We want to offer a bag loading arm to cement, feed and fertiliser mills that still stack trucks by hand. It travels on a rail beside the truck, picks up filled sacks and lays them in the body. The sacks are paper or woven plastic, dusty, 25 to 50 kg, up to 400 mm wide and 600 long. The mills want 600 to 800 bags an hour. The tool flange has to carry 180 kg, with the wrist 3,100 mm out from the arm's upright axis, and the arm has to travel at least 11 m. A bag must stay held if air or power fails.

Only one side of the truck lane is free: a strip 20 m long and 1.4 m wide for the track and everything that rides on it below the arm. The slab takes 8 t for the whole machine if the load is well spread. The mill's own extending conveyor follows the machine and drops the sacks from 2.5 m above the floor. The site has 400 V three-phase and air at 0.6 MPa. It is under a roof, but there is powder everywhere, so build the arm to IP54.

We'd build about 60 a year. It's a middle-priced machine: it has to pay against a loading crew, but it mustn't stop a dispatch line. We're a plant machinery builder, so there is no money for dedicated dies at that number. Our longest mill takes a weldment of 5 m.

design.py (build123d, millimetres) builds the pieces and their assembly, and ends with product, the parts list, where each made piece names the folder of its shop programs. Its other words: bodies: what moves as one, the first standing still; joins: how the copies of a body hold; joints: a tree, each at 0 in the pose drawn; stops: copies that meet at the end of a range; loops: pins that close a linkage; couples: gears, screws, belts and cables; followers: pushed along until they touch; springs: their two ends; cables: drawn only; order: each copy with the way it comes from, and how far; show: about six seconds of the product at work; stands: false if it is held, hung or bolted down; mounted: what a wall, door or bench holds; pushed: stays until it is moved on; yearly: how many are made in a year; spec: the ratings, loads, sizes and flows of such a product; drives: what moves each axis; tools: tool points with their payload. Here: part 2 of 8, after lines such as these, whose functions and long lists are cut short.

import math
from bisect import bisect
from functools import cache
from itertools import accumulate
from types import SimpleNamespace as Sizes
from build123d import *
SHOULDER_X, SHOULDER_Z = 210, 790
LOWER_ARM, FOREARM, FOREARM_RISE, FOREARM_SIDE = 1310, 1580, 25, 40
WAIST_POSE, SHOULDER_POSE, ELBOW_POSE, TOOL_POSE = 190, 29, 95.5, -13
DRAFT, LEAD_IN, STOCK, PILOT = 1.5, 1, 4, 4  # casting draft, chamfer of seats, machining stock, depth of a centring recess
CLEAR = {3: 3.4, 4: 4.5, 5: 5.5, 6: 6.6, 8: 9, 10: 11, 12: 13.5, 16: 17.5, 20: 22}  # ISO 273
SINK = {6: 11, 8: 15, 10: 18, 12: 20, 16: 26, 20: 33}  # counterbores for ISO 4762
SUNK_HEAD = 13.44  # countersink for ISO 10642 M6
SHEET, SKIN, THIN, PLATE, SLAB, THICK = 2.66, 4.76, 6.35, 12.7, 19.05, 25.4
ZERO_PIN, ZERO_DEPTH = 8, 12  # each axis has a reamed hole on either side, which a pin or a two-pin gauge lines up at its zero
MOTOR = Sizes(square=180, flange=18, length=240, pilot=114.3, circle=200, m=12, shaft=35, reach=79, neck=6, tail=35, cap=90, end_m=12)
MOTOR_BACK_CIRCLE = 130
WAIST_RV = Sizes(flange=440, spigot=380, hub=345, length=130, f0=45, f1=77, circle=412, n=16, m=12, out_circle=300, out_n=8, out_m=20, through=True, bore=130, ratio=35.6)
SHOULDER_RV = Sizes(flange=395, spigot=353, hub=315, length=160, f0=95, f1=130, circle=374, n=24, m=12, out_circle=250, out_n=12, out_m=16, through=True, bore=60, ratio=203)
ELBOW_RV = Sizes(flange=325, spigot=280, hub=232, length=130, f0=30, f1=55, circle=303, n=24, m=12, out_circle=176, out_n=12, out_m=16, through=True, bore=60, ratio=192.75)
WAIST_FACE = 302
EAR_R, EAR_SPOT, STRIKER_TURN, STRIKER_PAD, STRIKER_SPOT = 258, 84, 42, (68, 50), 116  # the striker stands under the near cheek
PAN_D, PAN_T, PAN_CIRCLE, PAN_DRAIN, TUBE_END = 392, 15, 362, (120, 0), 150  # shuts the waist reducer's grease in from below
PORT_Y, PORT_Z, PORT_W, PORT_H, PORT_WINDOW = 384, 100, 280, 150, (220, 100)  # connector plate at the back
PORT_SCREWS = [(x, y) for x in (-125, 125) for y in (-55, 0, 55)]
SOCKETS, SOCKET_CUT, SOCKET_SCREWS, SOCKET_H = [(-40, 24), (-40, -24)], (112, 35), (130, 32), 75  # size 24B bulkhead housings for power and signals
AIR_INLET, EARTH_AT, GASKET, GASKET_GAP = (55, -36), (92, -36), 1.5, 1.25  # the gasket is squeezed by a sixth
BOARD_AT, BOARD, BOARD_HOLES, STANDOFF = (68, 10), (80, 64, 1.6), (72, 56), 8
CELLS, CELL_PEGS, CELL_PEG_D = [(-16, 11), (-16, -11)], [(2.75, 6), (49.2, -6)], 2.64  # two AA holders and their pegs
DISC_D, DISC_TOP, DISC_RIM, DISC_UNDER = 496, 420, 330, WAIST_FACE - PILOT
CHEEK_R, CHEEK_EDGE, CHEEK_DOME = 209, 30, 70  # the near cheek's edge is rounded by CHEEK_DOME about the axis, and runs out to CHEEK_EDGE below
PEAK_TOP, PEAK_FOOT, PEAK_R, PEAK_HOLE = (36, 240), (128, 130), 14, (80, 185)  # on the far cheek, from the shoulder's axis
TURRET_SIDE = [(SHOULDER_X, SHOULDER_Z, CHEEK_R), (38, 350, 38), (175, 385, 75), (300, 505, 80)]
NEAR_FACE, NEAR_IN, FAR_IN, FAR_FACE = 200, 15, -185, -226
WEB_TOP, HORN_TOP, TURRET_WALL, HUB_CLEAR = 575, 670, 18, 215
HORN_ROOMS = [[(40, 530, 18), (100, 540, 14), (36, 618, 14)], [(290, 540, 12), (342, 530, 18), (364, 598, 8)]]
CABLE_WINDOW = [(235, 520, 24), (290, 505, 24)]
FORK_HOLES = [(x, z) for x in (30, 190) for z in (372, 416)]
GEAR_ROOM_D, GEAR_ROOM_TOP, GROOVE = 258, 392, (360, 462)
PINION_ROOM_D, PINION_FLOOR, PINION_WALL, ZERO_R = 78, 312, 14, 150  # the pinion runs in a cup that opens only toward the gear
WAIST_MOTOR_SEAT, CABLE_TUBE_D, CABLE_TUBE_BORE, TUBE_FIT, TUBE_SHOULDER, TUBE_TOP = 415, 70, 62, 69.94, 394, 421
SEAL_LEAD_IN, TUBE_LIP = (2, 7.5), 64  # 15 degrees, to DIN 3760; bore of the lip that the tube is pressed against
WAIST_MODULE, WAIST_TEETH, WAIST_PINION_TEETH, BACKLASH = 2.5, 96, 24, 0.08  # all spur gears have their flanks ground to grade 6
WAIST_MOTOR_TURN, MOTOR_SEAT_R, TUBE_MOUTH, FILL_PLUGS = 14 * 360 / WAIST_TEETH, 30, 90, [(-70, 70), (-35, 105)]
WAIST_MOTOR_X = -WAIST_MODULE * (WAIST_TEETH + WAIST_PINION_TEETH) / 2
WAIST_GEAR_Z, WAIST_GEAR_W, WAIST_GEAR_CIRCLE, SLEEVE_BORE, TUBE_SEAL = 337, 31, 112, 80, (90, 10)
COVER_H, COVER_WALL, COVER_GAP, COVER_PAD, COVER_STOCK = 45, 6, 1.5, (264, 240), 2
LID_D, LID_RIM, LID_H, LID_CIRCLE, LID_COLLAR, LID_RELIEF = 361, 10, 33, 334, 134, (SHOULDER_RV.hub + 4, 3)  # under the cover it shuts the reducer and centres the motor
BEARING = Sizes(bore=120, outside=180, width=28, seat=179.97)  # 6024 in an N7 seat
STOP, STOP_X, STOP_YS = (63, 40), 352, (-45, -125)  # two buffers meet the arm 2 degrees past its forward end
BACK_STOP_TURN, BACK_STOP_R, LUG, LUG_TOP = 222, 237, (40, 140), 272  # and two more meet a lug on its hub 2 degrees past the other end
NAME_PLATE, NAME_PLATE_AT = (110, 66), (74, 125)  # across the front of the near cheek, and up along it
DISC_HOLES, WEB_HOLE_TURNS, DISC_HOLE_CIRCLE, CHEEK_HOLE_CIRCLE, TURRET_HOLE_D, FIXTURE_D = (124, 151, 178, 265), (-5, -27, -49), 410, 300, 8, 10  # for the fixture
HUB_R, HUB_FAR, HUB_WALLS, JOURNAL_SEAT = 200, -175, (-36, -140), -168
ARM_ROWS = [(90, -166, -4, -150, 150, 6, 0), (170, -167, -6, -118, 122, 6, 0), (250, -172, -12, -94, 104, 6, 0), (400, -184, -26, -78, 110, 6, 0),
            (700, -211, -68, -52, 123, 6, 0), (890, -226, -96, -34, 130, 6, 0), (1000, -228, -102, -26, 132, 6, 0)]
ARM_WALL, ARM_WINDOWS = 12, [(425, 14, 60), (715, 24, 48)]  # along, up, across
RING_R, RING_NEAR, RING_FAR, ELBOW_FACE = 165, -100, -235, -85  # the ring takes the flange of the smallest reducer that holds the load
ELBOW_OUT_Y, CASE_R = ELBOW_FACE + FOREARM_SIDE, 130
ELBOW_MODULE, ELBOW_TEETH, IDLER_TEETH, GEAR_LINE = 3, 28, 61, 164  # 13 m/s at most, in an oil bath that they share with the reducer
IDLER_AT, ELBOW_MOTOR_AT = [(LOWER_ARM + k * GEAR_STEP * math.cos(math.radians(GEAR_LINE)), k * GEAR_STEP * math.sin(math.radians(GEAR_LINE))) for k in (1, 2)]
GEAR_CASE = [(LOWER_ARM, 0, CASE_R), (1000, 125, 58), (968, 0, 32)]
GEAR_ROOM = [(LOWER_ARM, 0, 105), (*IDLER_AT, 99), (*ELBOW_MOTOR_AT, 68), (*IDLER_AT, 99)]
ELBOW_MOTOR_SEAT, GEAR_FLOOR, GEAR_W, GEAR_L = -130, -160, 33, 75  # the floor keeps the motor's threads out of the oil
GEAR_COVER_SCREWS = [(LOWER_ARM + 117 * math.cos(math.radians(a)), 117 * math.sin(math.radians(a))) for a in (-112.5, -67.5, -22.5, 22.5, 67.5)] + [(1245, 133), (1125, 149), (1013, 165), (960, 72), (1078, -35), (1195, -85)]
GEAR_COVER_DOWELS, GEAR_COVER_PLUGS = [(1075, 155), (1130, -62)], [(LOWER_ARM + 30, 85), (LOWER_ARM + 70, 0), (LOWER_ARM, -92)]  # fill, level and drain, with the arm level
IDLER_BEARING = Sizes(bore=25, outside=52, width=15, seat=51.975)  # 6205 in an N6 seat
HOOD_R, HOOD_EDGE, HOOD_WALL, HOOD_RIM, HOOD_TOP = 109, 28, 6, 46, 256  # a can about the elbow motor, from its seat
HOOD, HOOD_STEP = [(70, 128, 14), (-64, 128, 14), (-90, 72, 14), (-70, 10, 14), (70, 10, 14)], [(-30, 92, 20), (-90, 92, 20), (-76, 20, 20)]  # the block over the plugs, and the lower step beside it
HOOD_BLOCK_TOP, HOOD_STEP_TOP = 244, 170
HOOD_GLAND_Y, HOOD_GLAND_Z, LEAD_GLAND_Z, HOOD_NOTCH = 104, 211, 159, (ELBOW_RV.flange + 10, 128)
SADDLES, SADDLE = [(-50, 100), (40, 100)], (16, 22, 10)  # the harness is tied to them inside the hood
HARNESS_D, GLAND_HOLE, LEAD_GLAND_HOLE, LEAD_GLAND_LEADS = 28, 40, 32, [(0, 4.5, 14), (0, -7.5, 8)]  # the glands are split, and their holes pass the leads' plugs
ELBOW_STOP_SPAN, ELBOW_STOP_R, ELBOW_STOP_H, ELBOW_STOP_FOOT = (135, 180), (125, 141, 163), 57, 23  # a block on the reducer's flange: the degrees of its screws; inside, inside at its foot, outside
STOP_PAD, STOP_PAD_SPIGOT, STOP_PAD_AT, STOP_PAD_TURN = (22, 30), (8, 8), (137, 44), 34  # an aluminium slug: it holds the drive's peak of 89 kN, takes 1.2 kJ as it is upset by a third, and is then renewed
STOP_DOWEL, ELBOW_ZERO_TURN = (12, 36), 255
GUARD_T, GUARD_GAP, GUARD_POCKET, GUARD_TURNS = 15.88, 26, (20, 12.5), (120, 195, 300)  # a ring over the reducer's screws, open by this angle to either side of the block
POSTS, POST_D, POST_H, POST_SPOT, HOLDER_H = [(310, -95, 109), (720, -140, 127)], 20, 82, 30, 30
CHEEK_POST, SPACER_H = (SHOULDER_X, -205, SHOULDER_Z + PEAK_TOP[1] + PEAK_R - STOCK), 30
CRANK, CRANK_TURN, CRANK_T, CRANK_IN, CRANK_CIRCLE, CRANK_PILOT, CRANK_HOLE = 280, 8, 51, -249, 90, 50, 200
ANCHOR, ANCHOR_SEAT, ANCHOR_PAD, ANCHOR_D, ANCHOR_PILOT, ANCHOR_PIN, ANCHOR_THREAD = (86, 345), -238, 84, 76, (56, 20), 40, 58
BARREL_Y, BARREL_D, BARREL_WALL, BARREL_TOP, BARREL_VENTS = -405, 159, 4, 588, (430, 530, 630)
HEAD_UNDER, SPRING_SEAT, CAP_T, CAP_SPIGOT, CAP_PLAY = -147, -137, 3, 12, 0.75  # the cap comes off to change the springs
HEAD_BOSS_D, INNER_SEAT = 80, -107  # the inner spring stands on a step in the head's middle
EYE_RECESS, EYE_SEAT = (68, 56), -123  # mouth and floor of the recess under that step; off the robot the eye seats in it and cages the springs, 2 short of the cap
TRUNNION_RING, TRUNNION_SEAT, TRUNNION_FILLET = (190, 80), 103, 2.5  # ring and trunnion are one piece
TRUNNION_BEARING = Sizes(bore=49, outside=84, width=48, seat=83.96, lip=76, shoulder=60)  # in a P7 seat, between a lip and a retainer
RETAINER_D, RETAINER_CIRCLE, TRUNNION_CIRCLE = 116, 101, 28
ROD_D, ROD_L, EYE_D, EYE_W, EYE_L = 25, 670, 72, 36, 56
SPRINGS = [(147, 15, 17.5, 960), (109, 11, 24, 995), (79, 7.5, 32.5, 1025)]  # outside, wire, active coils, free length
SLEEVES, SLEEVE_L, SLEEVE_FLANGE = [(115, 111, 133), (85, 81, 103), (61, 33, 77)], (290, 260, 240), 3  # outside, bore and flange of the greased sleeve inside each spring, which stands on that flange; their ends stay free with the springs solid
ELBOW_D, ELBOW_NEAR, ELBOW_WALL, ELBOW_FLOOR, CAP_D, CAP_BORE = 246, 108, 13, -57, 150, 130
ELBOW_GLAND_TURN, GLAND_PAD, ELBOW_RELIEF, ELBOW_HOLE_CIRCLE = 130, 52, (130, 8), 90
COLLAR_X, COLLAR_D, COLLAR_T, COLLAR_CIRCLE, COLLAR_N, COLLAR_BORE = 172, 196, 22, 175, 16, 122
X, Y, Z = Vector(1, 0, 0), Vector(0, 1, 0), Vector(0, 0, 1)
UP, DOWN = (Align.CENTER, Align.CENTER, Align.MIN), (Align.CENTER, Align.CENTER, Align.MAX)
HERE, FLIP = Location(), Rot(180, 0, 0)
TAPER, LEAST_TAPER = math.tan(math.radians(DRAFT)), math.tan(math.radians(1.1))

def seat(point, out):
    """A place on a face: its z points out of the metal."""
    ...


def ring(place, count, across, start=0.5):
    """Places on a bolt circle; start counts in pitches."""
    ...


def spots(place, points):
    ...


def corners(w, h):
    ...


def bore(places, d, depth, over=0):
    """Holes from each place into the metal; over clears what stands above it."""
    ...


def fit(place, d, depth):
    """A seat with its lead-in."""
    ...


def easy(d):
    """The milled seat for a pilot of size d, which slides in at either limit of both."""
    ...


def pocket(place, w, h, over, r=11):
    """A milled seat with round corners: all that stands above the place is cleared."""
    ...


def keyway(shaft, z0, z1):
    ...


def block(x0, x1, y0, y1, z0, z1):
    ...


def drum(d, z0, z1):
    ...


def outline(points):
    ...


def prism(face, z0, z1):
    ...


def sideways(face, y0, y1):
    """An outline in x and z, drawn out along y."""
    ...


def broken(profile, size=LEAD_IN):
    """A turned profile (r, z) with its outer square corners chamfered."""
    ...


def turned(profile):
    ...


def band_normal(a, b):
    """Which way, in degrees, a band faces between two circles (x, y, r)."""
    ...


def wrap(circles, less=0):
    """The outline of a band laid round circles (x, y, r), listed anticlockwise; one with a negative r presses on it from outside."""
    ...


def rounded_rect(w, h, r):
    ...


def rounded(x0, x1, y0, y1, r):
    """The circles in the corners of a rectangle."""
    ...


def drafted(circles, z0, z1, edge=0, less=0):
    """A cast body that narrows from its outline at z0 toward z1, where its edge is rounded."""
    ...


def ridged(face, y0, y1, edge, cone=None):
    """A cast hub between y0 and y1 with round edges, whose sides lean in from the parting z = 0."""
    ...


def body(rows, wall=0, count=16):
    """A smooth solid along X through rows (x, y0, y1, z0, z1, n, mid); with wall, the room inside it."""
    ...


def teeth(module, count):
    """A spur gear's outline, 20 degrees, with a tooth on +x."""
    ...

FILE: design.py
PAN = broken([(TUBE_SEAL[0] / 2, -PAN_T), (PAN_D / 2, -PAN_T), (PAN_D / 2, PILOT), (easy(WAIST_RV.spigot) / 2, PILOT), (easy(WAIST_RV.spigot) / 2, 0), (WAIST_RV.hub / 2 + 1.5, 0), (WAIST_RV.hub / 2 + 1.5, -3),
              (SLEEVE_BORE / 2, -3), (SLEEVE_BORE / 2, TUBE_SEAL[1] - PAN_T), (TUBE_SEAL[0] / 2, TUBE_SEAL[1] - PAN_T)], 0.5)
PAN_UNDER = seat((0, 0, -PAN_T), -Z)


def make_waist_pan():
    """Lies on the reducer's case at z = 0, and clears its carrier and its input by 3."""
    with BuildPart() as pan:
        add(turned(PAN))
        bore(ring(PAN_UNDER, 8, PAN_CIRCLE), CLEAR[8], PAN_T)
        bore(PAN_UNDER * Pos(*PAN_DRAIN), 10, PAN_T)
    return pan.part


def make_connector_plate():
    with BuildPart() as plate:
        with BuildSketch():
            RectangleRounded(PORT_W - 10, PORT_H - 14, 8)
            with Locations(*SOCKETS):
                RectangleRounded(SOCKET_CUT[0], SOCKET_CUT[1], 3, mode=Mode.SUBTRACT)
        extrude(amount=SKIN)
        top = Pos(0, 0, SKIN)
        bore(spots(top, PORT_SCREWS), CLEAR[6], SKIN)
        bore([p for at in spots(top, SOCKETS) for p in spots(at, corners(*SOCKET_SCREWS))], 4, SKIN)
        bore(spots(top * Pos(*BOARD_AT), corners(*BOARD_HOLES)), 3, SKIN)
        bore(top * Pos(*AIR_INLET), 16.5, SKIN)
        bore(top * Pos(*EARTH_AT), 8, SKIN)
    return plate.part


def make_connector_gasket():
    with BuildPart() as gasket:
        with BuildSketch():
            RectangleRounded(PORT_W - 10, PORT_H - 14, 8)
            RectangleRounded(*PORT_WINDOW, 11, mode=Mode.SUBTRACT)
        extrude(amount=GASKET)
        bore(spots(Pos(0, 0, GASKET), PORT_SCREWS), CLEAR[6], GASKET)
    return gasket.part


def make_battery_board():
    with BuildPart() as board:
        with BuildSketch():
            Rectangle(*BOARD[:2])
            with GridLocations(*BOARD_HOLES, 2, 2):
                Circle(1.6, mode=Mode.SUBTRACT)
            with Locations(*CELLS), Locations(*CELL_PEGS):
                Circle(CELL_PEG_D / 2, mode=Mode.SUBTRACT)
        extrude(amount=BOARD[2])
    return board.part


# ---------------------------------------------------------------- turret and waist drive
SHOULDER_SEAT = seat((SHOULDER_X, SHOULDER_RV.f0, SHOULDER_Z), Y)
FAR_SEAT = seat((SHOULDER_X, FAR_FACE, SHOULDER_Z), -Y)
WAIST_MOTOR = Rot(0, 0, WAIST_MOTOR_TURN) * Pos(WAIST_MOTOR_X, 0, WAIST_MOTOR_SEAT)
WAIST_SEAT = Rot(0, 0, WAIST_MOTOR_TURN) * seat((0, 0, WAIST_FACE), -Z)  # the pinion stands between two of its screws
ANCHOR_PLACE = seat((ANCHOR[0], ANCHOR_SEAT, ANCHOR[1]), -Y)
RAMP = Pos(SHOULDER_X, 0, SHOULDER_Z) * Rot(0, 180 - BACK_STOP_TURN, 0) * Pos(-BACK_STOP_R, 0, -STOP[1] - LUG[0] / 2)
STOP_PLACES, TUBE_SEAT = [place * Pos(0, y) for place in (Pos(STOP_X, 0, WEB_TOP), RAMP) for y in STOP_YS], seat((0, 0, TUBE_SHOULDER), -Z)
EAR, SHOULDER_ZERO = seat((-EAR_R, 0, DISC_UNDER), -Z), seat((SHOULDER_X + ZERO_R, FAR_FACE - STOCK, SHOULDER_Z), -Y)
WAIST_ZERO = seat((DISC_D / 2, 0, DISC_UNDER + 17), X)
STRIKER = Rot(0, 0, STRIKER_TURN) * seat((EAR_R, 0, DISC_UNDER), -Z)
PEAK_HOLES = [seat((SHOULDER_X + s * PEAK_HOLE[0], FAR_FACE - STOCK, SHOULDER_Z + PEAK_HOLE[1]), -Y) for s in (-1, 1)]
FRONT = band_normal(TURRET_SIDE[3], TURRET_SIDE[0])
NAME_PLACE = Pos(TURRET_SIDE[3][0], 0, TURRET_SIDE[3][1]) * Rot(0, -FRONT, 0) * Pos(TURRET_SIDE[3][2], 0) * Rot(0, 0, DRAFT) * seat((0, *NAME_PLATE_AT), X)
DISC_FIXTURE = [Rot(0, 0, turn) * seat((DISC_HOLE_CIRCLE / 2, 0, GEAR_ROOM_TOP + 8), -Z) for turn in DISC_HOLES + WEB_HOLE_TURNS]
WEB_DRAINS = [Rot(0, 0, turn) * Pos(DISC_HOLE_CIRCLE / 2, 0, WEB_TOP) for turn in WEB_HOLE_TURNS]
CHEEK_FIXTURE = ring(FAR_SEAT * Pos(0, 0, STOCK), 4, CHEEK_HOLE_CIRCLE)
FORK_PLACES = [seat((x, NEAR_FACE, z), Y) for x, z in FORK_HOLES]
FILL_PLACES = spots(Pos(0, 0, DISC_TOP + 5), FILL_PLUGS)
NAME_SCREWS = [(-45, -20), (45, -20)]


@cache
def near_cheek(wall=0):
    """The near cheek and its cover, which share one skin; with wall, the room inside that skin."""
    def outline_at(y, inward=0):
        circles = [(x, z, r - ((CHEEK_DOME if r == CHEEK_R else CHEEK_EDGE) - wall) * inward) for x, z, r in TURRET_SIDE]
        return (Plane.XZ * Pos(0, 0, -y) * wrap(circles, wall + y * TAPER)).outer_wire()

    start = NEAR_FACE - CHEEK_DOME
    edge = [outline_at(start + (CHEEK_DOME - wall) * math.sin(t), 1 - math.cos(t)) for t in map(math.radians, range(0, 91, 10))]
    return Solid.make_loft([outline_at(0), edge[0]], True).fuse(Solid.make_loft(edge))


def cover_bay(less=0):
    """What the turret leaves free for the cover: all that lies beyond the reducer's seat and above the horns."""
    face, reach = SHOULDER_RV.f0, 200
    over_horns = outline([(face, HORN_TOP + less), (face + reach, HORN_TOP + less - reach * TAPER), (face + reach, 1100), (face, 1100)])
    return (SHOULDER_SEAT * Solid.make_cone(HUB_CLEAR - less, HUB_CLEAR - less + reach * TAPER, reach)).fuse(Plane.YZ * prism(over_horns, -50, 500))


@cache
def turret_skin():
    lean = 260 * LEAST_TAPER
    with BuildPart() as skin:
        add([near_cheek(), Plane.XZ * drafted(TURRET_SIDE, 0, STOCK - FAR_FACE, 12)])
        add(cover_bay(), mode=Mode.SUBTRACT)
        add(SHOULDER_SEAT * Solid.make_cone(CHEEK_R - STOCK, CHEEK_R - STOCK - 1, STOCK))
        faces = [(0, DISC_TOP + lean), (-260, DISC_TOP), (-260, DISC_UNDER - 1), (0, DISC_UNDER - 1 - lean), (260, DISC_UNDER - 1), (260, DISC_RIM), (NEAR_FACE, DISC_RIM + 2), (NEAR_FACE, DISC_TOP + 1)]
        add(drum(DISC_D, 250, 500) & Plane.YZ * prism(outline(faces), -300, 300))
        ear = [(-EAR_R - 18, DISC_UNDER, STOCK), (18 - DISC_D / 2, DISC_UNDER, STOCK), (18 - DISC_D / 2, DISC_UNDER + 62, STOCK), (-EAR_R - 18, DISC_UNDER + 40, STOCK)]
        add([Plane.XZ * drafted(ear, 0, reach) for reach in (30, -30)])
        middle = STRIKER.position.X - 4
        add(Plane.XZ * drafted(rounded(middle - STRIKER_PAD[0] / 2, middle + STRIKER_PAD[0] / 2, DISC_UNDER - 5.8, DISC_UNDER + STRIKER_PAD[1], 8), 0, 1 - NEAR_FACE))
        peak = [(SHOULDER_X + s * x, SHOULDER_Z + z, PEAK_R) for s, (x, z) in ((1, PEAK_FOOT), (1, PEAK_TOP), (-1, PEAK_TOP), (-1, PEAK_FOOT))]
        add(Plane.XZ * drafted(peak, -FAR_IN - 2, STOCK - FAR_FACE, 6))
        add(ANCHOR_PLACE * Solid.make_cone(ANCHOR_PAD / 2 + 1.5, ANCHOR_PAD / 2, 50, Plane((0, 0, STOCK - 50))))
    return skin.part


@cache
def turret_cores():
    """The room between and under the cheeks, and the gear room under the disc."""
    floor = DISC_TOP + 8
    with BuildPart() as fork:
        add(sideways(outline([(-60, floor), (70, floor), (110, WEB_TOP), (480, WEB_TOP), (480, 1060), (-60, 1060)]), FAR_IN, NEAR_IN))
        add(sideways(wrap([(55, floor + 25, 25), (295, floor + 25, 25), (332, WEB_TOP - TURRET_WALL - 28, 28), (55, WEB_TOP - TURRET_WALL - 25, 25)]), FAR_IN - 15, NEAR_FACE - TURRET_WALL))
        add(sideways(wrap([*TURRET_SIDE[2:], (TURRET_SIDE[2][0], floor + 30, 30)], TURRET_WALL + 5), FAR_IN - 15, NEAR_FACE - TURRET_WALL) - drum(DISC_D, 250, floor + 1))
        add([sideways(wrap(room), NEAR_IN + TURRET_WALL, NEAR_FACE - TURRET_WALL) for room in HORN_ROOMS])
        add([sideways(wrap(CABLE_WINDOW), 100, NEAR_FACE + 40), drum(TUBE_MOUTH, floor, WEB_TOP - 40)])
        add(RAMP * block(-STOP[0] / 2 - 3, STOP[0] / 2 + 3, FAR_IN, NEAR_IN, -46, 0) & block(-100, 300, -300, 100, WEB_TOP - 38, SHOULDER_Z), mode=Mode.SUBTRACT)
        add([SHOULDER_SEAT * drum(SHOULDER_RV.spigot - 2 * STOCK, -120, 50), FAR_SEAT * drum(BEARING.outside - 2 * STOCK, -80, 50)])
    with BuildPart() as gears:
        add(turned([(0, 250), (GROOVE[1] / 2, 250), (GROOVE[1] / 2, GEAR_ROOM_TOP + 8), (GROOVE[0] / 2, GEAR_ROOM_TOP + 8), (GROOVE[0] / 2, DISC_UNDER - STOCK),
                    (GEAR_ROOM_D / 2, DISC_UNDER - STOCK), (GEAR_ROOM_D / 2, GEAR_ROOM_TOP), (0, GEAR_ROOM_TOP)]))
        cup = Pos(WAIST_MOTOR.position.X, WAIST_MOTOR.position.Y)
        add(cup * drum(PINION_ROOM_D + 2 * PINION_WALL, DISC_UNDER - STOCK, 500) - drum(GEAR_ROOM_D + 20, 0, 600), mode=Mode.SUBTRACT)
        add([ANCHOR_PLACE * drum(ANCHOR_PAD - 8, -85, 0), block(-300, 300, NEAR_FACE - TURRET_WALL, 300, DISC_RIM - 14, 500), WAIST_MOTOR * block(-90, 20, -95, 95, -35, 5)], mode=Mode.SUBTRACT)
        add(cup * drum(PINION_ROOM_D, PINION_FLOOR, GEAR_ROOM_TOP))
    return fork.part, gears.part


def make_turret():
    with BuildPart() as turret:
        add(turret_skin())
        add(list(turret_cores()), mode=Mode.SUBTRACT)
        under = seat((0, 0, DISC_UNDER), -Z)
        bore(under, DISC_D + 20, 0, over=20)
        fit(under, easy(WAIST_RV.hub), PILOT)
        bore(ring(WAIST_SEAT, WAIST_RV.out_n, WAIST_RV.out_circle), WAIST_RV.out_m, 52)
        pocket(WAIST_MOTOR, MOTOR.square + 6, MOTOR.square + 6, 20, MOTOR_SEAT_R)
        fit(WAIST_MOTOR, easy(MOTOR.pilot), 8)
        bore(WAIST_MOTOR, PINION_ROOM_D - 6, 30)
        bore(ring(WAIST_MOTOR, 4, MOTOR.circle), MOTOR.m, 26)
        fit(TUBE_SEAT, TUBE_FIT, TUBE_TOP - TUBE_SHOULDER)
        bore(TUBE_SEAT, TUBE_LIP, 36)
        bore(TUBE_SEAT, CABLE_TUBE_D + 20, 0, over=5)
        bore(SHOULDER_SEAT, 2 * HUB_CLEAR - 4, 0, over=10)
        fit(SHOULDER_SEAT, easy(SHOULDER_RV.spigot), SHOULDER_RV.f0 - NEAR_IN + 1)
        bore(ring(SHOULDER_SEAT, SHOULDER_RV.n, SHOULDER_RV.circle), SHOULDER_RV.m, 34)
        bore(FAR_SEAT, BEARING.outside + 50, 0, over=10)
        fit(FAR_SEAT, BEARING.seat, FAR_IN - FAR_FACE + 1)
        bore(ANCHOR_PLACE, ANCHOR_PAD + 6, 0, over=20)
        fit(ANCHOR_PLACE, *ANCHOR_PILOT)
        bore(ANCHOR_PLACE, 20, ANCHOR_PILOT[1] + ANCHOR_THREAD)
        bore(FORK_PLACES, 12, 14, over=2)
        bore(STOP_PLACES, 10, TURRET_WALL + 4)
        bore(EAR, EAR_SPOT, 0, over=10)
        bore(STRIKER, STRIKER_SPOT, 0, over=10)
        bore(STRIKER, 20, 42)
        bore(PEAK_HOLES, 12, FAR_IN - FAR_FACE + STOCK)  # for lifting eyes
        bore(WAIST_ZERO, ZERO_PIN, ZERO_DEPTH)
        bore(SHOULDER_ZERO, ZERO_PIN, FAR_IN - FAR_FACE + STOCK)
        bore(Pos(*CHEEK_POST), POST_SPOT, 0, over=20)
        bore(Pos(*CHEEK_POST), 10, 24)
        bore(DISC_FIXTURE + WEB_DRAINS + CHEEK_FIXTURE, TURRET_HOLE_D, 50)
        bore(spots(NAME_PLACE, NAME_SCREWS), 4, 12)
        bore(FILL_PLACES, 10, DISC_TOP + 6 - GEAR_ROOM_TOP)  # grease in, air out
    return turret.part


WAIST_GEAR = broken([(TUBE_SEAL[0] / 2, WAIST_GEAR_W), (TUBE_SEAL[0] / 2, WAIST_GEAR_W - TUBE_SEAL[1]), (SLEEVE_BORE / 2, WAIST_GEAR_W - TUBE_SEAL[1]), (SLEEVE_BORE / 2, PILOT),
                     (WAIST_RV.bore / 2, PILOT), (WAIST_RV.bore / 2, 0), (WAIST_MODULE * (WAIST_TEETH / 2 + 1), 0), (WAIST_MODULE * (WAIST_TEETH / 2 + 1), WAIST_GEAR_W)], 0.3)


def hub_gear(module, count, hub):
    """The blank of a gear on a motor's shaft: teeth at z = 0, hub toward the shaft's shoulder."""
    tip = module * (count / 2 + 1)
    return broken([(MOTOR.shaft / 2, 0), (tip, 0), (tip, GEAR_W), (hub / 2, GEAR_W), (hub / 2, GEAR_L), (MOTOR.shaft / 2, GEAR_L)], 0.3)


WAIST_PINION, ELBOW_GEAR = hub_gear(WAIST_MODULE, WAIST_PINION_TEETH, 52), hub_gear(ELBOW_MODULE, ELBOW_TEETH, 56)

def toothed(blank, module, count, width):
    """A turned blank with teeth on its rim, from z = 0 to width."""
    rim = module * (count / 2 - 1.25) - 0.1
    core = turned([(min(r, rim), z) for r, z in blank if r < rim or z in (0, width)])
    return core.fuse(prism(Face(teeth(module, count).outer_wire(), [Wire.make_circle(rim)]), 0, width))


def make_waist_gear():
    with BuildPart() as gear:
        add(toothed(WAIST_GEAR, WAIST_MODULE, WAIST_TEETH, WAIST_GEAR_W))
        bore(ring(Pos(0, 0, WAIST_GEAR_W), 6, WAIST_GEAR_CIRCLE), CLEAR[8], WAIST_GEAR_W)
    return gear.part


def make_waist_pinion():
    with BuildPart() as gear:
        add(toothed(WAIST_PINION, WAIST_MODULE, WAIST_PINION_TEETH, GEAR_W))
        keyway(MOTOR.shaft, 0, GEAR_L)
    return gear.part


def cable_tube_profile(stock=0):
    """stock: what is left on the outside for grinding."""
    inside, outside, (drop, run) = CABLE_TUBE_BORE / 2, CABLE_TUBE_D / 2, SEAL_LEAD_IN
    run *= 1 + stock / drop
    return [(inside, TUBE_END), (outside - drop, TUBE_END), (outside + stock, TUBE_END + run), (outside + stock, TUBE_TOP - run), (outside - drop, TUBE_TOP), (inside, TUBE_TOP)]


def make_cable_tube():
    """Two lip seals run on its outside, which is hardened and plunge-ground."""
    with BuildPart() as tube:
        add(turned(cable_tube_profile()))
    return tube.part


COVER_PLUGS, COVER_PLUG_HOLE = [(0, 105), (0, -105)], 22  # grease in and out
COVER_FACE = seat((SHOULDER_X, SHOULDER_RV.length + COVER_H, SHOULDER_Z), Y)
COVER_UNDER, COVER_RIM = COVER_FACE * Pos(0, 0, LID_H - COVER_H) * FLIP, SHOULDER_RV.f0 + COVER_GAP
LID = broken([(SHOULDER_RV.spigot / 2, -PILOT), (LID_D / 2, -PILOT), (LID_D / 2, LID_RIM), (LID_CIRCLE / 2 - 10, LID_RIM), (COVER_PAD[1] / 2, LID_H - 5), (COVER_PAD[1] / 2, LID_H), (LID_COLLAR / 2, LID_H),
              (LID_COLLAR / 2, COVER_H - 0.3), (MOTOR.pilot / 2, COVER_H - 0.3), (MOTOR.pilot / 2, LID_RELIEF[1]), (LID_RELIEF[0] / 2, LID_RELIEF[1]), (LID_RELIEF[0] / 2, 0), (SHOULDER_RV.spigot / 2, 0)], 0.5)


def make_shoulder_lid():
    """Lies on the reducer's case at z = 0, and clears the turning carrier."""
    with BuildPart() as lid:
        add(turned(LID))
        top = Pos(0, 0, LID_H)
        bore(ring(top, 4, MOTOR.circle), MOTOR.m, LID_H)
        bore(ring(Pos(0, 0, LID_RIM), 8, LID_CIRCLE), CLEAR[8], LID_RIM)
        bore(spots(top, COVER_PLUGS), 10, LID_H)
    return lid.part


def cover_body(wall, start):
    """The cheek's skin from y = start outward, as far down as the horns; toward them it has draft of its own."""
    less, reach = COVER_GAP + wall + (start - COVER_RIM) * LEAST_TAPER, 200
    over_horns = outline([(start, HORN_TOP + less), (start + reach, HORN_TOP + less + reach * LEAST_TAPER), (start + reach, 1100), (start, 1100)])
    hub = seat((SHOULDER_X, start, SHOULDER_Z), Y) * Solid.make_cone(HUB_CLEAR - less, HUB_CLEAR - less - reach * LEAST_TAPER, reach)
    return near_cheek(wall) & hub.fuse(Plane.YZ * prism(over_horns, -50, 500))


@cache
def cover_skin():
    rise = COVER_FACE.position.Y - NEAR_FACE
    with BuildPart() as skin:
        add(cover_body(0, COVER_RIM))
        add(COVER_FACE * Pos(0, 0, -rise) * Solid.make_cone(COVER_PAD[0] / 2, COVER_PAD[1] / 2 - STOCK, rise + COVER_STOCK))
    return skin.part


@cache
def cover_room():
    with BuildPart() as room:
        add(cover_body(COVER_WALL, COVER_RIM - 30))
        add(COVER_UNDER * Pos(0, 0, -STOCK) * Solid.make_cone(COVER_PAD[0] / 2, COVER_PAD[1] / 2, STOCK + COVER_STOCK), mode=Mode.SUBTRACT)
        add(COVER_FACE * drum(LID_COLLAR - STOCK, -30, 30))
    return room.part


def make_shoulder_cover():
    """Carries the cheek's skin on over the reducer. The motor's screws clamp it to the lid."""
    with BuildPart() as cover:
        add(cover_skin())
        add(cover_room(), mode=Mode.SUBTRACT)
        bore([COVER_FACE, COVER_UNDER], COVER_PAD[0], 0, over=STOCK)
        fit(COVER_UNDER, easy(LID_COLLAR), COVER_H - LID_H)
        bore(ring(COVER_FACE, 4, MOTOR.circle), CLEAR[MOTOR.m], COVER_H - LID_H)
        bore(spots(COVER_FACE, COVER_PLUGS), COVER_PLUG_HOLE, COVER_H - LID_H)
    return cover.part


def make_name_plate():
    with BuildPart() as plate:
        add(prism(rounded_rect(*NAME_PLATE, 10), 0, SHEET))
        bore(spots(Pos(0, 0, SHEET), NAME_SCREWS), CLEAR[4], SHEET)
    return plate.part


# ---------------------------------------------------------------- lower arm and elbow drive
HUB_SEAT, JOURNAL_PLACE = seat((0, PILOT, 0), Y), seat((0, JOURNAL_SEAT, 0), -Y) * Rot(0, 0, CRANK_TURN)
RING_SEAT, CASE_FACE = seat((LOWER_ARM, RING_NEAR, 0), Y), seat((0, RING_FAR, 0), -Y)
ELBOW_MOTOR = seat((ELBOW_MOTOR_AT[0], ELBOW_MOTOR_SEAT, ELBOW_MOTOR_AT[1]), Y)
HUB_ZERO = seat((0, HUB_FAR + 2.5, -ZERO_R), -Y)
ARM_ZERO = Pos(LOWER_ARM, RING_NEAR - 20) * Rot(0, 90 - ELBOW_ZERO_TURN, 0) * Pos(0, 0, RING_R)
ARM_FIXTURE = [p for (x, z, _), y in zip(ARM_WINDOWS, (-190, -216)) for p in ring(seat((x, y, z), -Y), 2, 30, 0)]


def crank_dowels(place):
    """Two dowels between the screws clock the crank and carry its torque."""
    return ring(place, 2, CRANK_CIRCLE, 0)


def disc(d):
    return Face(Wire.make_circle(d / 2))


@cache
def lower_arm_skin():
    with BuildPart() as skin:
        add(body(ARM_ROWS))
        add([Pos(*p) * Solid.make_cone(POST_SPOT / 2 + 1, POST_SPOT / 2, 14, Plane((0, 0, -14))) for p in POSTS])
        add(ridged(disc(2 * HUB_R), HUB_FAR, PILOT + 5.5, 16))
        add(drafted([(x, y + sum(STOP_YS) / 2, 8) for x, y in corners(LUG[0] - 14, LUG[1] - 16)], HUB_R - 10, LUG_TOP, 5))
        add(ridged(wrap(GEAR_CASE), RING_FAR - 5.5, RING_NEAR + 5.5, 6))
        add(ridged(Pos(LOWER_ARM, 0) * disc(2 * RING_R), RING_FAR + 5, RING_NEAR + 5.4, 5, RING_SEAT * turned([(0, 20), (RING_R + 1, 20), (RING_R + 1, -28), (CASE_R + 22, -80), (CASE_R - 2, -125), (0, -125)])))
    return skin.part


@cache
def lower_arm_room():
    with BuildPart() as room:
        add(body(ARM_ROWS, ARM_WALL) & block(150, GEAR_CASE[2][0] - 40, -400, 100, -300, 300))
        add(sideways(disc(2 * (HUB_R - 16)), *HUB_WALLS[::-1]))
        add(sideways(disc(CRANK_PILOT), HUB_FAR - 30, HUB_WALLS[0]))
        add([sideways(Pos(x, z) * disc(d), -110, 30) for x, z, d in ARM_WINDOWS])
    with BuildPart() as gears:
        add(sideways(wrap(GEAR_ROOM), RING_FAR - 40, GEAR_FLOOR))
        add(RING_SEAT * drum(ELBOW_RV.spigot - 2 * STOCK, ELBOW_RV.f1 - ELBOW_RV.length - 3, 40))
        add(ELBOW_MOTOR * drum(MOTOR.pilot - 14, -60, 10))
        add(ELBOW_MOTOR * prism(rounded_rect(MOTOR.square - 2, MOTOR.square - 2, 12), STOCK, 75))
    return room.part, gears.part


def make_lower_arm():
    with BuildPart() as arm:
        add(lower_arm_skin())
        add(list(lower_arm_room()), mode=Mode.SUBTRACT)
        bore(HUB_SEAT, 2 * HUB_R + 10, 0, over=10)
        fit(HUB_SEAT, easy(SHOULDER_RV.hub), PILOT)
        bore(ring(seat((0, 0, 0), Y), SHOULDER_RV.out_n, SHOULDER_RV.out_circle), SHOULDER_RV.out_m, -HUB_WALLS[0])
        bore(JOURNAL_PLACE * Pos(0, 0, PILOT), BEARING.bore + 20, 0, over=10)
        fit(JOURNAL_PLACE * Pos(0, 0, PILOT), easy(BEARING.bore), PILOT)
        bore(crank_dowels(JOURNAL_PLACE), 10, 15)
        bore(ring(JOURNAL_PLACE, 8, CRANK_CIRCLE), 16, HUB_WALLS[1] - JOURNAL_SEAT)
        bore(RING_SEAT, 2 * RING_R + 4, 0, over=10)
        fit(RING_SEAT, easy(ELBOW_RV.spigot), ELBOW_RV.length - ELBOW_RV.f1 + 3)
        bore(ring(RING_SEAT, ELBOW_RV.n, ELBOW_RV.circle), ELBOW_RV.m, 30)
        pocket(ELBOW_MOTOR, MOTOR.square + 6, MOTOR.square + 6, 60)
        fit(ELBOW_MOTOR, easy(MOTOR.pilot), ELBOW_MOTOR_SEAT - GEAR_FLOOR + 1)
        bore(ring(ELBOW_MOTOR, 4, MOTOR.circle), MOTOR.m, 24)
        add(sideways(wrap(GEAR_CASE, -5), RING_FAR - 10, RING_FAR), mode=Mode.SUBTRACT)
        bore(spots(CASE_FACE, GEAR_COVER_SCREWS), 8, 22)
        bore(spots(CASE_FACE, GEAR_COVER_DOWELS), 10, 18)
        bore(spots(HERE, POSTS), 10, 22)
        bore([HUB_ZERO, ARM_ZERO], ZERO_PIN, ZERO_DEPTH)
        bore(ARM_FIXTURE, FIXTURE_D, 24)
    return arm.part


def make_elbow_gear():
    with BuildPart() as gear:
        add(toothed(ELBOW_GEAR, ELBOW_MODULE, ELBOW_TEETH, GEAR_W))
        keyway(MOTOR.shaft, 0, GEAR_L)
    return gear.part


IDLER_W, IDLER_GAP, CLIP_GROOVE = 33, 23, (23.9, 1.3)  # DIN 471
IDLER_SEATS, IDLER_WEB_R = [(0, IDLER_BEARING.width), (IDLER_W - IDLER_BEARING.width, IDLER_W)], IDLER_BEARING.outside / 2 - 3  # a web between the two bearings holds the gear both ways
IDLER_WEB = [(IDLER_BEARING.seat / 2, IDLER_SEATS[1][0]), (IDLER_WEB_R, IDLER_SEATS[1][0]), (IDLER_WEB_R, IDLER_SEATS[0][1]), (IDLER_BEARING.seat / 2, IDLER_SEATS[0][1])]
IDLER = broken([(IDLER_BEARING.seat / 2, 0), (ELBOW_MODULE * (IDLER_TEETH / 2 + 1), 0), (ELBOW_MODULE * (IDLER_TEETH / 2 + 1), IDLER_W), (IDLER_BEARING.seat / 2, IDLER_W), *IDLER_WEB], 0.3)
IDLER_WASHER = (28, 10.5, 4)  # DIN 6340, hardened: it spans the pin's seat in the cover
IDLER_PIN_L = IDLER_GAP + IDLER_W + 3.5
IDLER_PIN = broken([(0, -8), (9.99, -8), (9.99, 0), (16, 0), (16, IDLER_GAP), (IDLER_BEARING.bore / 2, IDLER_GAP), (IDLER_BEARING.bore / 2, IDLER_PIN_L), (0, IDLER_PIN_L)], 0.5)


def make_idler_gear():
    with BuildPart() as gear:
        add(toothed(IDLER, ELBOW_MODULE, IDLER_TEETH, IDLER_W))
    return gear.part


def make_idler_pin():
    with BuildPart() as pin:
        add(turned(IDLER_PIN))
        add(Pos(0, 0, IDLER_GAP + IDLER_W) * make_ring(IDLER_BEARING.bore + 2, *CLIP_GROOVE), mode=Mode.SUBTRACT)
        bore(seat((0, 0, -8), -Z), 10, 26)
    return pin.part


def make_gear_cover():
    with BuildPart() as cover:
        add(prism(wrap(GEAR_CASE, 1), 0, PLATE))
        top = Pos(0, 0, PLATE)
        bore(spots(top, GEAR_COVER_SCREWS), CLEAR[8], PLATE)
        bore(spots(top, GEAR_COVER_DOWELS + GEAR_COVER_PLUGS), 10, PLATE)
        bore(top * Pos(*IDLER_AT), 20, PLATE)
    return cover.part


def hood_side(a, b, along, z):
    """A place on the hood's flat side from corner a to corner b."""
    return Pos(*a[:2], HOOD_RIM) * Rot(0, 0, band_normal(a, b)) * Pos(a[2], along) * Rot(0, -DRAFT, 0) * seat((0, 0, z - HOOD_RIM), X)


HOOD_GLANDS = [hood_side(HOOD[-1], HOOD[0], HOOD_GLAND_Y - HOOD[-1][1], HOOD_GLAND_Z), hood_side(*HOOD[1:3], math.dist(HOOD[1][:2], HOOD[2][:2]) / 2, HOOD_GLAND_Z)]
HOOD_LEAD_GLAND = hood_side(HOOD[-1], HOOD[0], HOOD_GLAND_Y - HOOD[-1][1], LEAD_GLAND_Z)
HOOD_NOTCH_AT = seat((ELBOW_MOTOR_AT[0] - LOWER_ARM, -ELBOW_MOTOR_AT[1], HOOD_NOTCH[1]), -Z)


def hood_body(wall=0, start=HOOD_RIM):
    """The elbow motor's hood; z runs out along the motor, y up. With wall, the room inside it."""
    less = wall + (start - HOOD_RIM) * TAPER
    can = Solid.make_cone(HOOD_R - less, HOOD_R - less - (HOOD_TOP - wall - start) * TAPER, HOOD_TOP - wall - start, Plane((0, 0, start), x_dir=Y))
    with BuildPart() as hood:
        add(can.fillet(HOOD_EDGE - wall, can.edges().group_by(Axis.Z)[-1]))
        add([drafted(circles, start, top - wall, edge - wall, less) for circles, top, edge in ((HOOD, HOOD_BLOCK_TOP, 8), (HOOD_STEP, HOOD_STEP_TOP, 14))])
    return hood.part


def hood_room():
    back = MOTOR.length - MOTOR.tail
    with BuildPart() as room:
        add(hood_body(HOOD_WALL, HOOD_RIM - 30))
        with Locations(*ring(Pos(0, 0, back), 4, MOTOR_BACK_CIRCLE)):
            Cone(8, 10, HOOD_TOP - back - 2, align=UP, mode=Mode.SUBTRACT)
    return room.part


def make_motor_hood():
    with BuildPart() as hood:
        add(hood_body())
        add(hood_room(), mode=Mode.SUBTRACT)
        screws = ring(Pos(0, 0, HOOD_TOP), 4, MOTOR_BACK_CIRCLE)
        bore(screws, SINK[6], 6)
        bore(screws, CLEAR[6], HOOD_TOP - MOTOR.length + MOTOR.tail)
        bore(HOOD_GLANDS, GLAND_HOLE, 12)
        bore(HOOD_LEAD_GLAND, LEAD_GLAND_HOLE, 12)
        bore(spots(Pos(0, 0, HOOD_BLOCK_TOP), SADDLES), CLEAR[6], HOOD_WALL)
        bore(HOOD_NOTCH_AT, HOOD_NOTCH[0], 0, over=HOOD_NOTCH[1] - HOOD_RIM)  # clears the elbow reducer and its stop
    return hood.part


ELBOW_STOP_SCREWS = [Rot(0, 0, k * 360 / ELBOW_RV.n) * Pos(ELBOW_RV.circle / 2, 0, ELBOW_STOP_H) for k in (-1, 0, 1)]
ELBOW_STOP_DOWELS = [Rot(0, 0, s * 180 / ELBOW_RV.n) * Pos(ELBOW_RV.circle / 2, 0) * FLIP for s in (-1, 1)]
ELBOW_STOP_PLACE = Rot(0, 0, sum(ELBOW_STOP_SPAN) / 2) * Pos(0, 0, ELBOW_RV.f0) * FLIP  # on the reducer's case
STOP_PAD_SEATS = [Rot(0, 0, s * STOP_PAD_TURN) * seat((STOP_PAD_AT[0], -s * STOP_PAD[1], STOP_PAD_AT[1]), Y * s) for s in (1, -1)]


def stop_outline(inside, more=0):
    """Part of a ring, about +x; its ends lie a pad's length behind the radii on which the ribs strike."""
    outside, turn = ELBOW_STOP_R[2] + more, math.radians(STOP_PAD_TURN)
    apex = (STOP_PAD[1] - more) / math.sin(turn)
    return (disc(2 * outside) - disc(2 * (inside - more)) & outline([(apex, 0), *[(apex + outside, s * outside * math.tan(turn)) for s in (-1, 1)]])).faces()[0]


def make_elbow_stop():
    """Its foot stands on the reducer's flange at z = 0, and its head reaches in over the case."""
    inside, foot, _ = ELBOW_STOP_R
    with BuildPart() as stop:
        add([prism(stop_outline(foot), 0, ELBOW_STOP_FOOT), prism(stop_outline(inside), ELBOW_STOP_FOOT, ELBOW_STOP_H)])
        bore(ELBOW_STOP_SCREWS, CLEAR[12], ELBOW_STOP_H)
        bore(ELBOW_STOP_DOWELS, STOP_DOWEL[0], STOP_DOWEL[1] / 2 + 2)
        bore(STOP_PAD_SEATS, STOP_PAD_SPIGOT[0], STOP_PAD_SPIGOT[1] + 1)
    return stop.part


GUARD_SCREWS, GUARD_PLACE = [Rot(0, 0, -turn) * Pos(ELBOW_RV.circle / 2, 0, GUARD_T) for turn in GUARD_TURNS], Pos(0, 0, ELBOW_RV.f0) * FLIP  # on the reducer's case
GUARD_THREADS = [GUARD_PLACE * p * Pos(0, 0, -GUARD_T) for p in GUARD_SCREWS]
ELBOW_CASE_SCREWS = [p for k, p in enumerate(ring(HERE, ELBOW_RV.n, ELBOW_RV.circle)) if not ELBOW_STOP_SPAN[0] < 360 - 360 * (k + 0.5) / ELBOW_RV.n < ELBOW_STOP_SPAN[1]]


def guard_outline():
    gap = outline([(0, 0), *[(2 * RING_R, s * 2 * RING_R * math.tan(math.radians(GUARD_GAP))) for s in (-1, 1)]])
    return (disc(ELBOW_RV.flange + 4) - disc(ELBOW_RV.spigot - 1) - Rot(0, 0, -sum(ELBOW_STOP_SPAN) / 2) * gap).faces()[0]


def make_elbow_guard():
    """Lies on the reducer's flange at z = 0, and keeps the dust out of its screws' heads."""
    with BuildPart() as guard:
        extrude(guard_outline(), GUARD_T)
        bore([p * FLIP for p in ELBOW_CASE_SCREWS], *GUARD_POCKET)
        with Locations(*GUARD_SCREWS):
            CounterSinkHole(CLEAR[6] / 2, SUNK_HEAD / 2, GUARD_T, 90)
    return guard.part


STOP_SLUG = broken([(0, -STOP_PAD_SPIGOT[1]), (STOP_PAD_SPIGOT[0] / 2 + 0.02, -STOP_PAD_SPIGOT[1]), (STOP_PAD_SPIGOT[0] / 2 + 0.02, 0), (STOP_PAD[0] / 2, 0), (STOP_PAD[0] / 2, STOP_PAD[1]), (0, STOP_PAD[1])], 0.5)


def make_stop_pad():
    with BuildPart() as pad:
        add(turned(STOP_SLUG))
    return pad.part


CONDUIT_POST, TOMMY_HOLE = broken([(0, 0), (POST_D / 2, 0), (POST_D / 2, POST_H), (0, POST_H)]), seat((POST_D / 2, 0, POST_H / 2), X)


def make_conduit_post():
    with BuildPart() as post:
        add(turned(CONDUIT_POST))
        bore([Pos(0, 0, POST_H), FLIP], 10, 24)
        bore(TOMMY_HOLE, 6, POST_D)  # for a tommy bar
    return post.part


# ---------------------------------------------------------------- balancer
JOURNAL_L = JOURNAL_SEAT - CRANK_IN
JOURNAL = broken([(20, 0), (BEARING.bore / 2 - 0.02, 0), (BEARING.bore / 2 - 0.02, 26), (BEARING.bore / 2 + 0.01, 28), (BEARING.bore / 2 + 0.01, JOURNAL_SEAT - FAR_FACE), (67, JOURNAL_SEAT - FAR_FACE),
                  (67, JOURNAL_L), (CRANK_PILOT / 2 - 0.02, JOURNAL_L), (CRANK_PILOT / 2 - 0.02, JOURNAL_L + 8), (20, JOURNAL_L + 8)])
CRANK_OUTLINE = [(0, 0, 72), (-CRANK, 0, 60)]
TRUNNION_SHOULDER = CRANK_IN - TRUNNION_BEARING.width - BARREL_Y
TRUNNION_L, TRUNNION_R = TRUNNION_SHOULDER + TRUNNION_BEARING.width - 0.5, TRUNNION_BEARING.bore / 2 + 0.005
RING_BLANK = [(0, 0, TRUNNION_RING[0] / 2), (20, TRUNNION_L - 10, 12), (-20, TRUNNION_L - 10, 12)]
RING_FACE = seat((0, -TRUNNION_RING[1] / 2, 0), -Y)
ANCHOR_L = ANCHOR_SEAT - BARREL_Y + EYE_W / 2 + 0.3
ANCHOR_STUD = broken([(CLEAR[20] / 2, 1 - ANCHOR_PILOT[1]), (ANCHOR_PILOT[0] / 2 - 0.02, 1 - ANCHOR_PILOT[1]), (ANCHOR_PILOT[0] / 2 - 0.02, 0), (ANCHOR_D / 2, 0), (ANCHOR_D / 2, 40), (27, 120),
                      (27, ANCHOR_L - EYE_W - 0.6), (ANCHOR_PIN / 2 - 0.04, ANCHOR_L - EYE_W - 0.6), (ANCHOR_PIN / 2 - 0.04, ANCHOR_L), (CLEAR[20] / 2, ANCHOR_L)], 0.5)
BARREL_BORE = BARREL_D - 2 * BARREL_WALL
BARREL_FOOT = SPRING_SEAT - 5
HEAD_PILOT, PISTON_PILOT = [bore_d / 2 - 0.2 for _, bore_d, _ in SLEEVES[:2]]  # they centre the outer and the middle sleeve
BARREL_HEAD = broken([(EYE_RECESS[0] / 2, HEAD_UNDER), (BARREL_D / 2, HEAD_UNDER), (BARREL_D / 2, BARREL_FOOT), (BARREL_BORE / 2 - 0.1, BARREL_FOOT), (BARREL_BORE / 2 - 0.1, SPRING_SEAT),
                      (HEAD_PILOT, SPRING_SEAT), (HEAD_PILOT, SPRING_SEAT + SLEEVE_FLANGE), (HEAD_BOSS_D / 2, SPRING_SEAT + SLEEVE_FLANGE), (HEAD_BOSS_D / 2, INNER_SEAT),
                      (16, INNER_SEAT), (16, EYE_SEAT), (EYE_RECESS[1] / 2, EYE_SEAT)])
PISTON_T, PISTON_SINK, PISTON_ROD, PISTON_HUB = 12, 16, 27, SLEEVES[2][0] / 2  # from its top: the springs' face, the screw's seat and the rod's end
PISTON = broken([(CLEAR[16] / 2, PISTON_SINK), (SINK[16] / 2, PISTON_SINK), (SINK[16] / 2, 0), (BARREL_BORE / 2 - 1, 0), (BARREL_BORE / 2 - 1, PISTON_T), (PISTON_PILOT, PISTON_T), (PISTON_PILOT, PISTON_T + SLEEVE_FLANGE),
                 (PISTON_HUB, PISTON_T + SLEEVE_FLANGE), (PISTON_HUB, PISTON_ROD + PILOT), (ROD_D / 2 + 0.05, PISTON_ROD + PILOT), (ROD_D / 2 + 0.05, PISTON_ROD), (CLEAR[16] / 2, PISTON_ROD)], 0.5)
BARREL_L = BARREL_TOP - BARREL_FOOT
BARREL_CAP = broken([(8, CAP_T), (BARREL_D / 2, CAP_T), (BARREL_D / 2, 0), (BARREL_BORE / 2 - CAP_PLAY, 0), (BARREL_BORE / 2 - CAP_PLAY, -CAP_SPIGOT), (8, -CAP_SPIGOT)])
CAP_SCREWS = [Rot(0, 0, turn) * seat((BARREL_D / 2, 0, -CAP_SPIGOT / 2), X) for turn in (30, 150, 270)]
VENT_PLACES = [seat((BARREL_D / 2, 0, z), X) for z in BARREL_VENTS]
EYE_OUTLINE = [(0, 0, EYE_D / 2), (14, EYE_L - 4, 4), (-14, EYE_L - 4, 4)]


def make_journal():
    with BuildPart() as journal:
        add(turned(JOURNAL))
        bore(ring(Pos(0, 0, JOURNAL_L), 8, CRANK_CIRCLE), CLEAR[16], JOURNAL_L)
        bore(crank_dowels(Pos(0, 0, JOURNAL_L)) + crank_dowels(FLIP), 10, 15)
    return journal.part


CRANK_EYE = seat((-CRANK, 0, 0), -Z)


def make_crank():
    """z = 0 is its inner face, from which the bearing goes in."""
    with BuildPart() as crank:
        add(prism(wrap(CRANK_OUTLINE), 0, CRANK_T))
        fit(FLIP, CRANK_PILOT, CRANK_T)
        fit(CRANK_EYE, TRUNNION_BEARING.seat, TRUNNION_BEARING.width)
        bore(CRANK_EYE, TRUNNION_BEARING.lip, CRANK_T)
        bore(ring(CRANK_EYE, 6, RETAINER_CIRCLE), 6, 18)
        bore(crank_dowels(FLIP), 10, 15)
        bore(ring(FLIP, 8, CRANK_CIRCLE), CLEAR[16], CRANK_T)
        bore(FLIP * Pos(-CRANK_HOLE, 0), FIXTURE_D, CRANK_T)  # for the fixture
    return crank.part


def make_bearing_retainer():
    with BuildPart() as retainer:
        add(make_ring(RETAINER_D, TRUNNION_BEARING.lip - 4, SKIN))
        bore(ring(Pos(0, 0, SKIN), 6, RETAINER_CIRCLE), CLEAR[6], SKIN)
    return retainer.part


def make_trunnion_plate():
    """Draws the bearing's inner ring against the trunnion's shoulder."""
    with BuildPart() as end:
        add(drum(TRUNNION_BEARING.shoulder, 0, THIN))
        bore(ring(Pos(0, 0, THIN), 3, TRUNNION_CIRCLE), CLEAR[8], THIN)
    return end.part


def make_anchor_stud():
    with BuildPart() as stud:
        add(turned(ANCHOR_STUD))
    return stud.part


def make_barrel_head():
    with BuildPart() as head:
        add(turned(BARREL_HEAD))
    return head.part

def make_trunnion_ring():
    """The barrel lies along y, and the trunnion along z."""
    with BuildPart() as band:
        add(RING_FACE * prism(wrap(RING_BLANK), -TRUNNION_RING[1], 0))
        bore(Pos(0, 0, TRUNNION_SEAT), TRUNNION_RING[0], 0, over=TRUNNION_L)
        add([drum(TRUNNION_BEARING.shoulder, TRUNNION_SEAT, TRUNNION_SHOULDER), drum(2 * TRUNNION_R, TRUNNION_SHOULDER, TRUNNION_L)])
        circle_at = lambda z: edges().filter_by(GeomType.CIRCLE).filter_by_position(Axis.Z, z - 0.1, z + 0.1).sort_by(SortBy.RADIUS)[0]
        fillet([circle_at(TRUNNION_SEAT), circle_at(TRUNNION_SHOULDER)], TRUNNION_FILLET)
        chamfer(circle_at(TRUNNION_L), LEAD_IN)
        fit(RING_FACE, BARREL_D + 0.3, TRUNNION_RING[1])
        bore(ring(Pos(0, 0, TRUNNION_L), 3, TRUNNION_CIRCLE), 8, 25)
    return band.part


def make_barrel():
    with BuildPart() as barrel:
        with BuildSketch():
            Circle(BARREL_D / 2)
            Circle(BARREL_BORE / 2, mode=Mode.SUBTRACT)
        extrude(amount=BARREL_L)
        bore(VENT_PLACES, 8, BARREL_WALL + 1)
        bore([Pos(0, 0, BARREL_L) * p for p in CAP_SCREWS], CLEAR[5], BARREL_WALL + 1)
    return barrel.part


def make_barrel_cap():
    with BuildPart() as cap:
        add(turned(BARREL_CAP))
        bore(CAP_SCREWS, 5, 17)
    return cap.part


def sleeve_profile(k):
    (outside, inside, rim), length = [d / 2 for d in SLEEVES[k]], SLEEVE_L[k]
    return [(inside, 0), (rim, 0), (rim, SLEEVE_FLANGE), (outside, SLEEVE_FLANGE), (outside, length - 3), (outside - 0.7, length), (inside + 0.7, length), (inside, length - 3)]


def make_sleeve(k):
    """Keeps its spring straight, and off the next one. The middle sleeve hangs from the piston, the other two stand on the head."""
    with BuildPart() as sleeve:
        add(turned(sleeve_profile(k)))
    return sleeve.part


def make_piston():
    with BuildPart() as piston:
        add(turned(PISTON))
    return piston.part


def make_balancer_rod():
    with BuildPart() as rod:
        Cylinder(ROD_D / 2, ROD_L, align=UP)
        bore([Pos(0, 0, ROD_L), FLIP], 16, 38)
    return rod.part


def make_rod_eye():
    with BuildPart() as eye:
        add(prism(wrap(EYE_OUTLINE), 0, EYE_W))
        fit(Pos(0, 0, EYE_W), ANCHOR_PIN + 6, EYE_W)
        bore(seat((0, EYE_L, EYE_W / 2), Y), 16, 28)
    return eye.part


TRUNNION_AT = (SHOULDER_X - CRANK * math.cos(math.radians(SHOULDER_POSE + CRANK_TURN)), SHOULDER_Z - CRANK * math.sin(math.radians(SHOULDER_POSE + CRANK_TURN)))
BALANCER_L = math.dist(TRUNNION_AT, ANCHOR)
ROD_TOP = EYE_L + ROD_L - BALANCER_L
PISTON_FACE = ROD_TOP + PISTON_ROD - PISTON_T
SPRING_ENDS = [(under + SLEEVE_FLANGE, PISTON_FACE - over * SLEEVE_FLANGE) for under, over in ((SPRING_SEAT, 0), (SPRING_SEAT, 1), (INNER_SEAT, 1))]
SPRING_L = [top - foot for foot, top in SPRING_ENDS]


def make_spring(k):
    """Drawn as the sleeve that its coils fill."""
    outside, wire, *_ = SPRINGS[k]
    with BuildPart() as spring:
        with BuildSketch():
            Circle(outside / 2)
            Circle(outside / 2 - wire, mode=Mode.SUBTRACT)
        extrude(amount=SPRING_L[k])
    return spring.part


# ---------------------------------------------------------------- elbow housing
ELBOW_SEAT, CAP_SEAT = seat((0, ELBOW_FACE - PILOT, 0), -Y), seat((0, ELBOW_NEAR, 0), Y)
ELBOW_FIXTURE = ring(seat((0, ELBOW_FACE, 0), -Y), 4, ELBOW_HOLE_CIRCLE)
COLLAR, GLAND_SIDE = seat((COLLAR_X, 0, FOREARM_RISE), X), Rot(0, 90 - ELBOW_GLAND_TURN, 0)
ELBOW_GLAND = GLAND_SIDE * Pos(0, 0, ELBOW_D / 2 + 2) * Rot(DRAFT, 0, 0) * Pos(0, -22)
ELBOW_ZERO = Rot(0, 90 - ELBOW_ZERO_TURN, 0) * Pos(0, ELBOW_FACE + 13, ELBOW_D / 2)


def collar_dowels(place):
    """Two dowels locate the forearm, and keep the pitch axis parallel to the elbow's."""
    return ring(place, 2, COLLAR_CIRCLE, 0)
